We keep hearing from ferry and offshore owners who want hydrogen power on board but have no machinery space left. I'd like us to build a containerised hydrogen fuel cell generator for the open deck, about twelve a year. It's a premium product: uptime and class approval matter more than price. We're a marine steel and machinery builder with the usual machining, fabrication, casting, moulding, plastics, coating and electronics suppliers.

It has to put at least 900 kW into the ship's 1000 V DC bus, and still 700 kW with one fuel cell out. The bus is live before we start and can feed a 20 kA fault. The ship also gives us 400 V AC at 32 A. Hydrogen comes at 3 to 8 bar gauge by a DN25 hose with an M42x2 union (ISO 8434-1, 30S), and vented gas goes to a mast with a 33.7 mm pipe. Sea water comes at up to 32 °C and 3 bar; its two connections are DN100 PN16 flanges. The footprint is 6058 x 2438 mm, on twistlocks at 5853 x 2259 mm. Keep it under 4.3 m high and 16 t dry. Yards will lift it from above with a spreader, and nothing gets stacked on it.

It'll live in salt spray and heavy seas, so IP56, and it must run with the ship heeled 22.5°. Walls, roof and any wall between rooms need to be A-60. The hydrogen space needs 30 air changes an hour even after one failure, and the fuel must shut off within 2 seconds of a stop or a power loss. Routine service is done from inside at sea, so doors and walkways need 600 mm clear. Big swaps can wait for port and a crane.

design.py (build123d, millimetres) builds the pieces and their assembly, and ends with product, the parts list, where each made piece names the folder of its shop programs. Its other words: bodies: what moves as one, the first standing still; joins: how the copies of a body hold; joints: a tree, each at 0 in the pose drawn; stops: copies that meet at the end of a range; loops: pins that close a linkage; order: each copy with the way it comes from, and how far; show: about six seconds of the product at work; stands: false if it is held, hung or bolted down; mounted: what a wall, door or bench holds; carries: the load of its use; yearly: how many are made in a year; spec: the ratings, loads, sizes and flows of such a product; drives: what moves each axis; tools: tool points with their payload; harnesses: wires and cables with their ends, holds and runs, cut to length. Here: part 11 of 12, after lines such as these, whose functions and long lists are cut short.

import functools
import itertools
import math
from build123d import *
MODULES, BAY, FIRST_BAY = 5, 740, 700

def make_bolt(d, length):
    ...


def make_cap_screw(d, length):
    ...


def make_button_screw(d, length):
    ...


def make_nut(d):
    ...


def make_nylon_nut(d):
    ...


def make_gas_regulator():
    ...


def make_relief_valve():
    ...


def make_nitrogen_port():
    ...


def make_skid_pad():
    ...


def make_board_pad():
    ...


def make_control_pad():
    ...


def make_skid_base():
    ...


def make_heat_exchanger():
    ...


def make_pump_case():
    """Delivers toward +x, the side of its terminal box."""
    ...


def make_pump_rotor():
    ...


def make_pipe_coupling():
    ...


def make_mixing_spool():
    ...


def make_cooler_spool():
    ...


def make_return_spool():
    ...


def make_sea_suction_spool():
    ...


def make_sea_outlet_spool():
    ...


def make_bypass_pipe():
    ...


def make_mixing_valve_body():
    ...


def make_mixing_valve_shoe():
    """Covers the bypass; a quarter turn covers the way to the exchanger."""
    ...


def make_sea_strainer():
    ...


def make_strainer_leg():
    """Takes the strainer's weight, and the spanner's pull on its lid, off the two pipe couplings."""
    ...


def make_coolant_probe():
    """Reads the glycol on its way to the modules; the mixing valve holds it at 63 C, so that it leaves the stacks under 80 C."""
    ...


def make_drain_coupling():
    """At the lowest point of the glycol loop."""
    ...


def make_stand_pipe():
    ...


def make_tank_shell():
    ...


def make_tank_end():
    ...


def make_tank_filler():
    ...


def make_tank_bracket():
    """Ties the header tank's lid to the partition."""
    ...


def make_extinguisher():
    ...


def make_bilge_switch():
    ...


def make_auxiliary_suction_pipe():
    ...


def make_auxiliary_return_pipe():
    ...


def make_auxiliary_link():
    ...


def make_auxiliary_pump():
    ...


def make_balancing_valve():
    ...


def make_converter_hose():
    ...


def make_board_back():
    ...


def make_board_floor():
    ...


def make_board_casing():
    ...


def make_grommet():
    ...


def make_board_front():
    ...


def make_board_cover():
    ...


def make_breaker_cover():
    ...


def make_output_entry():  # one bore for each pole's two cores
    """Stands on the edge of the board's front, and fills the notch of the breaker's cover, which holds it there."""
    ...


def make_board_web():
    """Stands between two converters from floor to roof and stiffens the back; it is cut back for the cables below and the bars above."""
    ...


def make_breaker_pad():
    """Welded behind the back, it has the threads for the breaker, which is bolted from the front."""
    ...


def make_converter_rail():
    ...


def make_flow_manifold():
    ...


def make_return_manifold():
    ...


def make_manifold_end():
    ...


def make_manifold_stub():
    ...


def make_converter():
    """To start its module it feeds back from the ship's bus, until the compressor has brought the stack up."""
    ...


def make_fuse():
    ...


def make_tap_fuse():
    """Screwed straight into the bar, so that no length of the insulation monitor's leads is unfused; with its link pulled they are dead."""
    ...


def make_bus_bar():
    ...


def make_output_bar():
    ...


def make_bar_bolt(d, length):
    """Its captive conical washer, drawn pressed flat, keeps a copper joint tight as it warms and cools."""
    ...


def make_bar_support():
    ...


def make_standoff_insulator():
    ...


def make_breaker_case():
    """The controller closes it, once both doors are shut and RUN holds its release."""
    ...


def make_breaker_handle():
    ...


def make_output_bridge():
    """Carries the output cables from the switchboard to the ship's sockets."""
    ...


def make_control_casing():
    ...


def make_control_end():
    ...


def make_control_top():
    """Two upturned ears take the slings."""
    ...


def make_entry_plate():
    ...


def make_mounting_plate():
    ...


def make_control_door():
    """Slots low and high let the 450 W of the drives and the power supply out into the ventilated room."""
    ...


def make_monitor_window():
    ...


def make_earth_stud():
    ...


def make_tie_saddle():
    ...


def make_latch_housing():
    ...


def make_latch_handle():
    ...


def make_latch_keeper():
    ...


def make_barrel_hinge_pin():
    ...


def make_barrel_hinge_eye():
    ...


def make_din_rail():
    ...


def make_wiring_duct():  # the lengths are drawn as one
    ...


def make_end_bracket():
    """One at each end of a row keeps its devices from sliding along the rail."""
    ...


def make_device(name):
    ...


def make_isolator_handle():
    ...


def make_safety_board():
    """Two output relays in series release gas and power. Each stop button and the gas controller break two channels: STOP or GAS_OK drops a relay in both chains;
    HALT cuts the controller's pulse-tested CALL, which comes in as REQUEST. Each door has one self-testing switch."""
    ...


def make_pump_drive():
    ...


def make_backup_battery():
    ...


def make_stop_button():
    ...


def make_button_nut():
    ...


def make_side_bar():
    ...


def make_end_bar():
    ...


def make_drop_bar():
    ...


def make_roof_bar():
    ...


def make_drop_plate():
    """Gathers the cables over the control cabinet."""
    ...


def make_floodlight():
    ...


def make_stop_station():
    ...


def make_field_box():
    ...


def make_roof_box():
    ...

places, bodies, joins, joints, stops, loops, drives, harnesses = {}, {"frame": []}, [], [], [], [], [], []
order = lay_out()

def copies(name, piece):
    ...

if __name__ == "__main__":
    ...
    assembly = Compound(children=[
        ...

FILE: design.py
        *copies("Gas regulator", make_gas_regulator()),  # Gas regulator
        *copies("Relief valve", make_relief_valve()),  # Relief valve
        *copies("Nitrogen port", make_nitrogen_port()),  # Nitrogen port
        *copies("Skid pad", make_skid_pad()),  # Skid pad
        *copies("Board pad", make_board_pad()),  # Board pad
        *copies("Control pad", make_control_pad()),  # Control pad
        *copies("Skid base", make_skid_base()),  # Skid base
        *copies("Heat exchanger", make_heat_exchanger()),  # Heat exchanger
        *copies("Pump case", make_pump_case()),  # Pump case
        *copies("Pump rotor", make_pump_rotor()),  # Pump rotor
        *copies("Pipe coupling", make_pipe_coupling()),  # Pipe coupling
        *copies("Mixing spool", make_mixing_spool()),  # Mixing spool
        *copies("Cooler spool", make_cooler_spool()),  # Cooler spool
        *copies("Return spool", make_return_spool()),  # Return spool
        *copies("Sea suction spool", make_sea_suction_spool()),  # Sea suction spool
        *copies("Sea outlet spool", make_sea_outlet_spool()),  # Sea outlet spool
        *copies("Bypass pipe", make_bypass_pipe()),  # Bypass pipe
        *copies("Mixing valve body", make_mixing_valve_body()),  # Mixing valve body
        *copies("Mixing valve shoe", make_mixing_valve_shoe()),  # Mixing valve shoe
        *copies("Sea strainer", make_sea_strainer()),  # Sea strainer
        *copies("Strainer leg", make_strainer_leg()),  # Strainer leg
        *copies("Coolant probe", make_coolant_probe()),  # Coolant probe
        *copies("Drain coupling", make_drain_coupling()),  # Drain coupling
        *copies("Stand pipe", make_stand_pipe()),  # Stand pipe
        *copies("Tank shell", make_tank_shell()),  # Tank shell
        *copies("Tank end", make_tank_end()),  # Tank end
        *copies("Tank filler", make_tank_filler()),  # Tank filler
        *copies("Tank bracket", make_tank_bracket()),  # Tank bracket
        *copies("Extinguisher", make_extinguisher()),  # Extinguisher
        *copies("Bilge switch", make_bilge_switch()),  # Bilge switch
        *copies("Auxiliary suction pipe", make_auxiliary_suction_pipe()),  # Auxiliary suction pipe
        *copies("Auxiliary return pipe", make_auxiliary_return_pipe()),  # Auxiliary return pipe
        *copies("Auxiliary link", make_auxiliary_link()),  # Auxiliary link
        *copies("Auxiliary pump", make_auxiliary_pump()),  # Auxiliary pump
        *copies("Balancing valve", make_balancing_valve()),  # Balancing valve
        *copies("Converter hose", make_converter_hose()),  # Converter hose
        *copies("Board back", make_board_back()),  # Board back
        *copies("Board floor", make_board_floor()),  # Board floor
        *copies("Board casing", make_board_casing()),  # Board casing
        *copies("Grommet", make_grommet()),  # Grommet
        *copies("Board front", make_board_front()),  # Board front
        *copies("Board cover", make_board_cover()),  # Board cover
        *copies("Breaker cover", make_breaker_cover()),  # Breaker cover
        *copies("Output entry", make_output_entry()),  # Output entry
        *copies("Board web", make_board_web()),  # Board web
        *copies("Breaker pad", make_breaker_pad()),  # Breaker pad
        *copies("Converter rail", make_converter_rail()),  # Converter rail
        *copies("Flow manifold", make_flow_manifold()),  # Flow manifold
        *copies("Return manifold", make_return_manifold()),  # Return manifold
        *copies("Manifold end", make_manifold_end()),  # Manifold end
        *copies("Manifold stub", make_manifold_stub()),  # Manifold stub
        *copies("Converter", make_converter()),  # Converter
        *copies("Fuse", make_fuse()),  # Fuse
        *copies("Tap fuse", make_tap_fuse()),  # Tap fuse
        *copies("Bus bar", make_bus_bar()),  # Bus bar
        *copies("Output bar", make_output_bar()),  # Output bar
        *copies("Bar bolt M8x25", make_bar_bolt(8, 25)),  # Bar bolt M8x25
        *copies("Bar bolt M10x20", make_bar_bolt(10, 20)),  # Bar bolt M10x20
        *copies("Bar bolt M12x25", make_bar_bolt(12, 25)),  # Bar bolt M12x25
        *copies("Bar bolt M12x40", make_bar_bolt(12, 40)),  # Bar bolt M12x40
        *copies("Bar support", make_bar_support()),  # Bar support
        *copies("Standoff insulator", make_standoff_insulator()),  # Standoff insulator
        *copies("Breaker case", make_breaker_case()),  # Breaker case
        *copies("Breaker handle", make_breaker_handle()),  # Breaker handle
        *copies("Output bridge", make_output_bridge()),  # Output bridge
        *copies("Control casing", make_control_casing()),  # Control casing
        *copies("Control end", make_control_end()),  # Control end
        *copies("Control top", make_control_top()),  # Control top
        *copies("Entry plate", make_entry_plate()),  # Entry plate
        *copies("Mounting plate", make_mounting_plate()),  # Mounting plate
        *copies("Control door", make_control_door()),  # Control door
        *copies("Monitor window", make_monitor_window()),  # Monitor window
        *copies("Earth stud", make_earth_stud()),  # Earth stud
        *copies("Tie saddle", make_tie_saddle()),  # Tie saddle
        *copies("Latch housing", make_latch_housing()),  # Latch housing
        *copies("Latch handle", make_latch_handle()),  # Latch handle
        *copies("Latch keeper", make_latch_keeper()),  # Latch keeper
        *copies("Barrel hinge pin", make_barrel_hinge_pin()),  # Barrel hinge pin
        *copies("Barrel hinge eye", make_barrel_hinge_eye()),  # Barrel hinge eye
        *copies("DIN rail", make_din_rail()),  # DIN rail
        *copies("Wiring duct", make_wiring_duct()),  # Wiring duct
        *copies("End bracket", make_end_bracket()),  # End bracket
        *copies("Terminal strip", make_device("Terminal strip")),  # Terminal strip
        *copies("Isolator", make_device("Isolator")),  # Isolator
        *copies("Breaker block", make_device("Breaker block")),  # Breaker block
        *copies("Insulation monitor", make_device("Insulation monitor")),  # Insulation monitor
        *copies("Motor starters", make_device("Motor starters")),  # Motor starters
        *copies("Controller", make_device("Controller")),  # Controller
        *copies("Gas controller", make_device("Gas controller")),  # Gas controller
        *copies("Power supply", make_device("Power supply")),  # Power supply
        *copies("Board carrier", make_device("Board carrier")),  # Board carrier
        *copies("Isolator handle", make_isolator_handle()),  # Isolator handle
        *copies("Safety board", make_safety_board()),  # Safety board
        *copies("Pump drive", make_pump_drive()),  # Pump drive
        *copies("Backup battery", make_backup_battery()),  # Backup battery
        *copies("Stop button", make_stop_button()),  # Stop button
        *copies("Button nut", make_button_nut()),  # Button nut
        *copies("Side bar", make_side_bar()),  # Side bar
        *copies("End bar", make_end_bar()),  # End bar
        *copies("Drop bar", make_drop_bar()),  # Drop bar
        *copies("Roof bar", make_roof_bar()),  # Roof bar
        *copies("Drop plate", make_drop_plate()),  # Drop plate
        *copies("Floodlight", make_floodlight()),  # Floodlight
        *copies("Stop station", make_stop_station()),  # Stop station
        *copies("Field box", make_field_box()),  # Field box
        *copies("Roof box", make_roof_box()),  # Roof box
        *copies("Nylon nut M10", make_nylon_nut(10)),  # Nylon nut M10
        *copies("Bolt M10x20", make_bolt(10, 20)),  # Bolt M10x20
        *copies("Bolt M8x20", make_bolt(8, 20)),  # Bolt M8x20
        *copies("Bolt M8x25", make_bolt(8, 25)),  # Bolt M8x25
        *copies("Bolt M10x25", make_bolt(10, 25)),  # Bolt M10x25
        *copies("Bolt M12x20", make_bolt(12, 20)),  # Bolt M12x20
        *copies("Button screw M5x8", make_button_screw(5, 8)),  # Button screw M5x8
        *copies("Bolt M12x25", make_bolt(12, 25)),  # Bolt M12x25
        *copies("Bolt M8x16", make_bolt(8, 16)),  # Bolt M8x16
        *copies("Button screw M6x10", make_button_screw(6, 10)),  # Button screw M6x10
        *copies("Button screw M8x16", make_button_screw(8, 16)),  # Button screw M8x16
        *copies("Cap screw M8x16", make_cap_screw(8, 16)),  # Cap screw M8x16
        *copies("Cap screw M8x12", make_cap_screw(8, 12)),  # Cap screw M8x12
        *copies("Nylon nut M20", make_nylon_nut(20)),  # Nylon nut M20
        *copies("Bolt M12x40", make_bolt(12, 40)),  # Bolt M12x40
        *copies("Nut M12", make_nut(12)),  # Nut M12
    ])

# Supplies and what they feed:
#   each module   600 V DC 380 A   (900 V open) contactor box -> 2 x 185 mm2 and a bond in the cable tray and transit -> its converter
#   output        1000 V DC 1000 A converters -> fuses 315 A -> bars 60 x 10 -> main breaker -> output bars -> 2 x 300 mm2 a pole -> ship's sockets
#   start         1000 V DC 30 A   ship's bus -> main breaker -> a converter, backward -> the same cables -> the module's compressor, pump and blower
#   monitor tap   1000 V DC 2 A    bars -> tap fuses -> insulation monitor
#   ship's supply 400 V AC 32 A    inlet -> isolator -> breaker block -> two pump drives (5.5 kW), four starters (three fans, auxiliary pump), power supply
#   control       24 V DC 40 A     power supply and backup battery -> modules' fans, detectors and controllers (20 A); panel and converters; field box; roof box (10 A each)
#   in a module   600 V DC 50 A    contactor box -> its fuses -> blind-mate contacts of each drawer -> compressor; module pump; hydrogen blower
#   in a module   24 V DC 3 A      the contactor box's own converter -> blind-mate contacts -> valves, anode probe, cell monitors
#   safety chain  24 V DC          three stop buttons and gas controller (two channels), doors, air flow -> safety board -> GAS (valves) and RUN (contactors, breaker release, drives)
# Each load or sensor, its drive or input, and the harness that reaches it:
#   sea pump, glycol pump                  400 V 10.5 A  pump drives 1 and 2      feeders
#   auxiliary pump                         400 V 1.3 A   starter K3               feeders
#   extract fans, electrical room fan      400 V 1.3 A   starters K4 to K6        rear cables -> roof box -> extract fans; aft fan
#   five dampers, three duct probes        24 V          roof box, CAN 2 and FLOW dampers and probes; aft damper; aft probe
#   three gas valves                       24 V          field box, GAS           feeders -> field box -> field cables
#   room hydrogen sensors, flame detector  24 V          gas controller's loop    feeders -> field box -> field cables
#   stop station, side door interlock      24 V          STOP, HALT, DOOR1        feeders -> field box -> field cables
#   display, lamps outside, room lamp      24 V          field box, CAN 2         field cables -> the unit's lead
#   mixing valve, coolant probe            24 V          field box, CAN 2         skid
#   bilge switch, tank's level switch      24 V          field box, CAN 2         skid; tank level
#   extinguisher                           24 V          gas controller, RELEASE  feeders -> field box -> extinguisher
#   rear door interlock, ship's stop       24 V          DOOR2, STOP, HALT        rear cables
#   converters, breaker's motor, release   24 V          CAN 1, RUN               switchboard controls -> converter bus -> breaker release
#   module contactors, fans and sensors    24 V          CAN 1, RUN               feeders -> module bus -> fan; hydrogen sensor
#   dosing and purge valves, anode probe   24 V          module's controller      stack signals -> dosing valve; purge valve; anode probe
#   back-pressure valve                    24 V          module's controller      plant feed -> back-pressure valve
RUNNING = ["extract 1 fan", "extract 2 fan", "electrical room fan", "sea pump", "glycol pump",
           *[f"{unit} {k + 1}" for k in range(MODULES) for unit in ("cabinet fan", "compressor")]]
DAMPERS = [joint["name"] for joint in joints if joint["name"].endswith("damper")]
GAS_VALVES = ["gas hand valve", "gas first valve", "gas second valve", "gas bleed valve"]
SERVICED = ["stack drawer 2", "plant drawer 2"]
DOG_JOINTS = [joint["name"] for joint in joints if joint["name"].endswith("dog")]
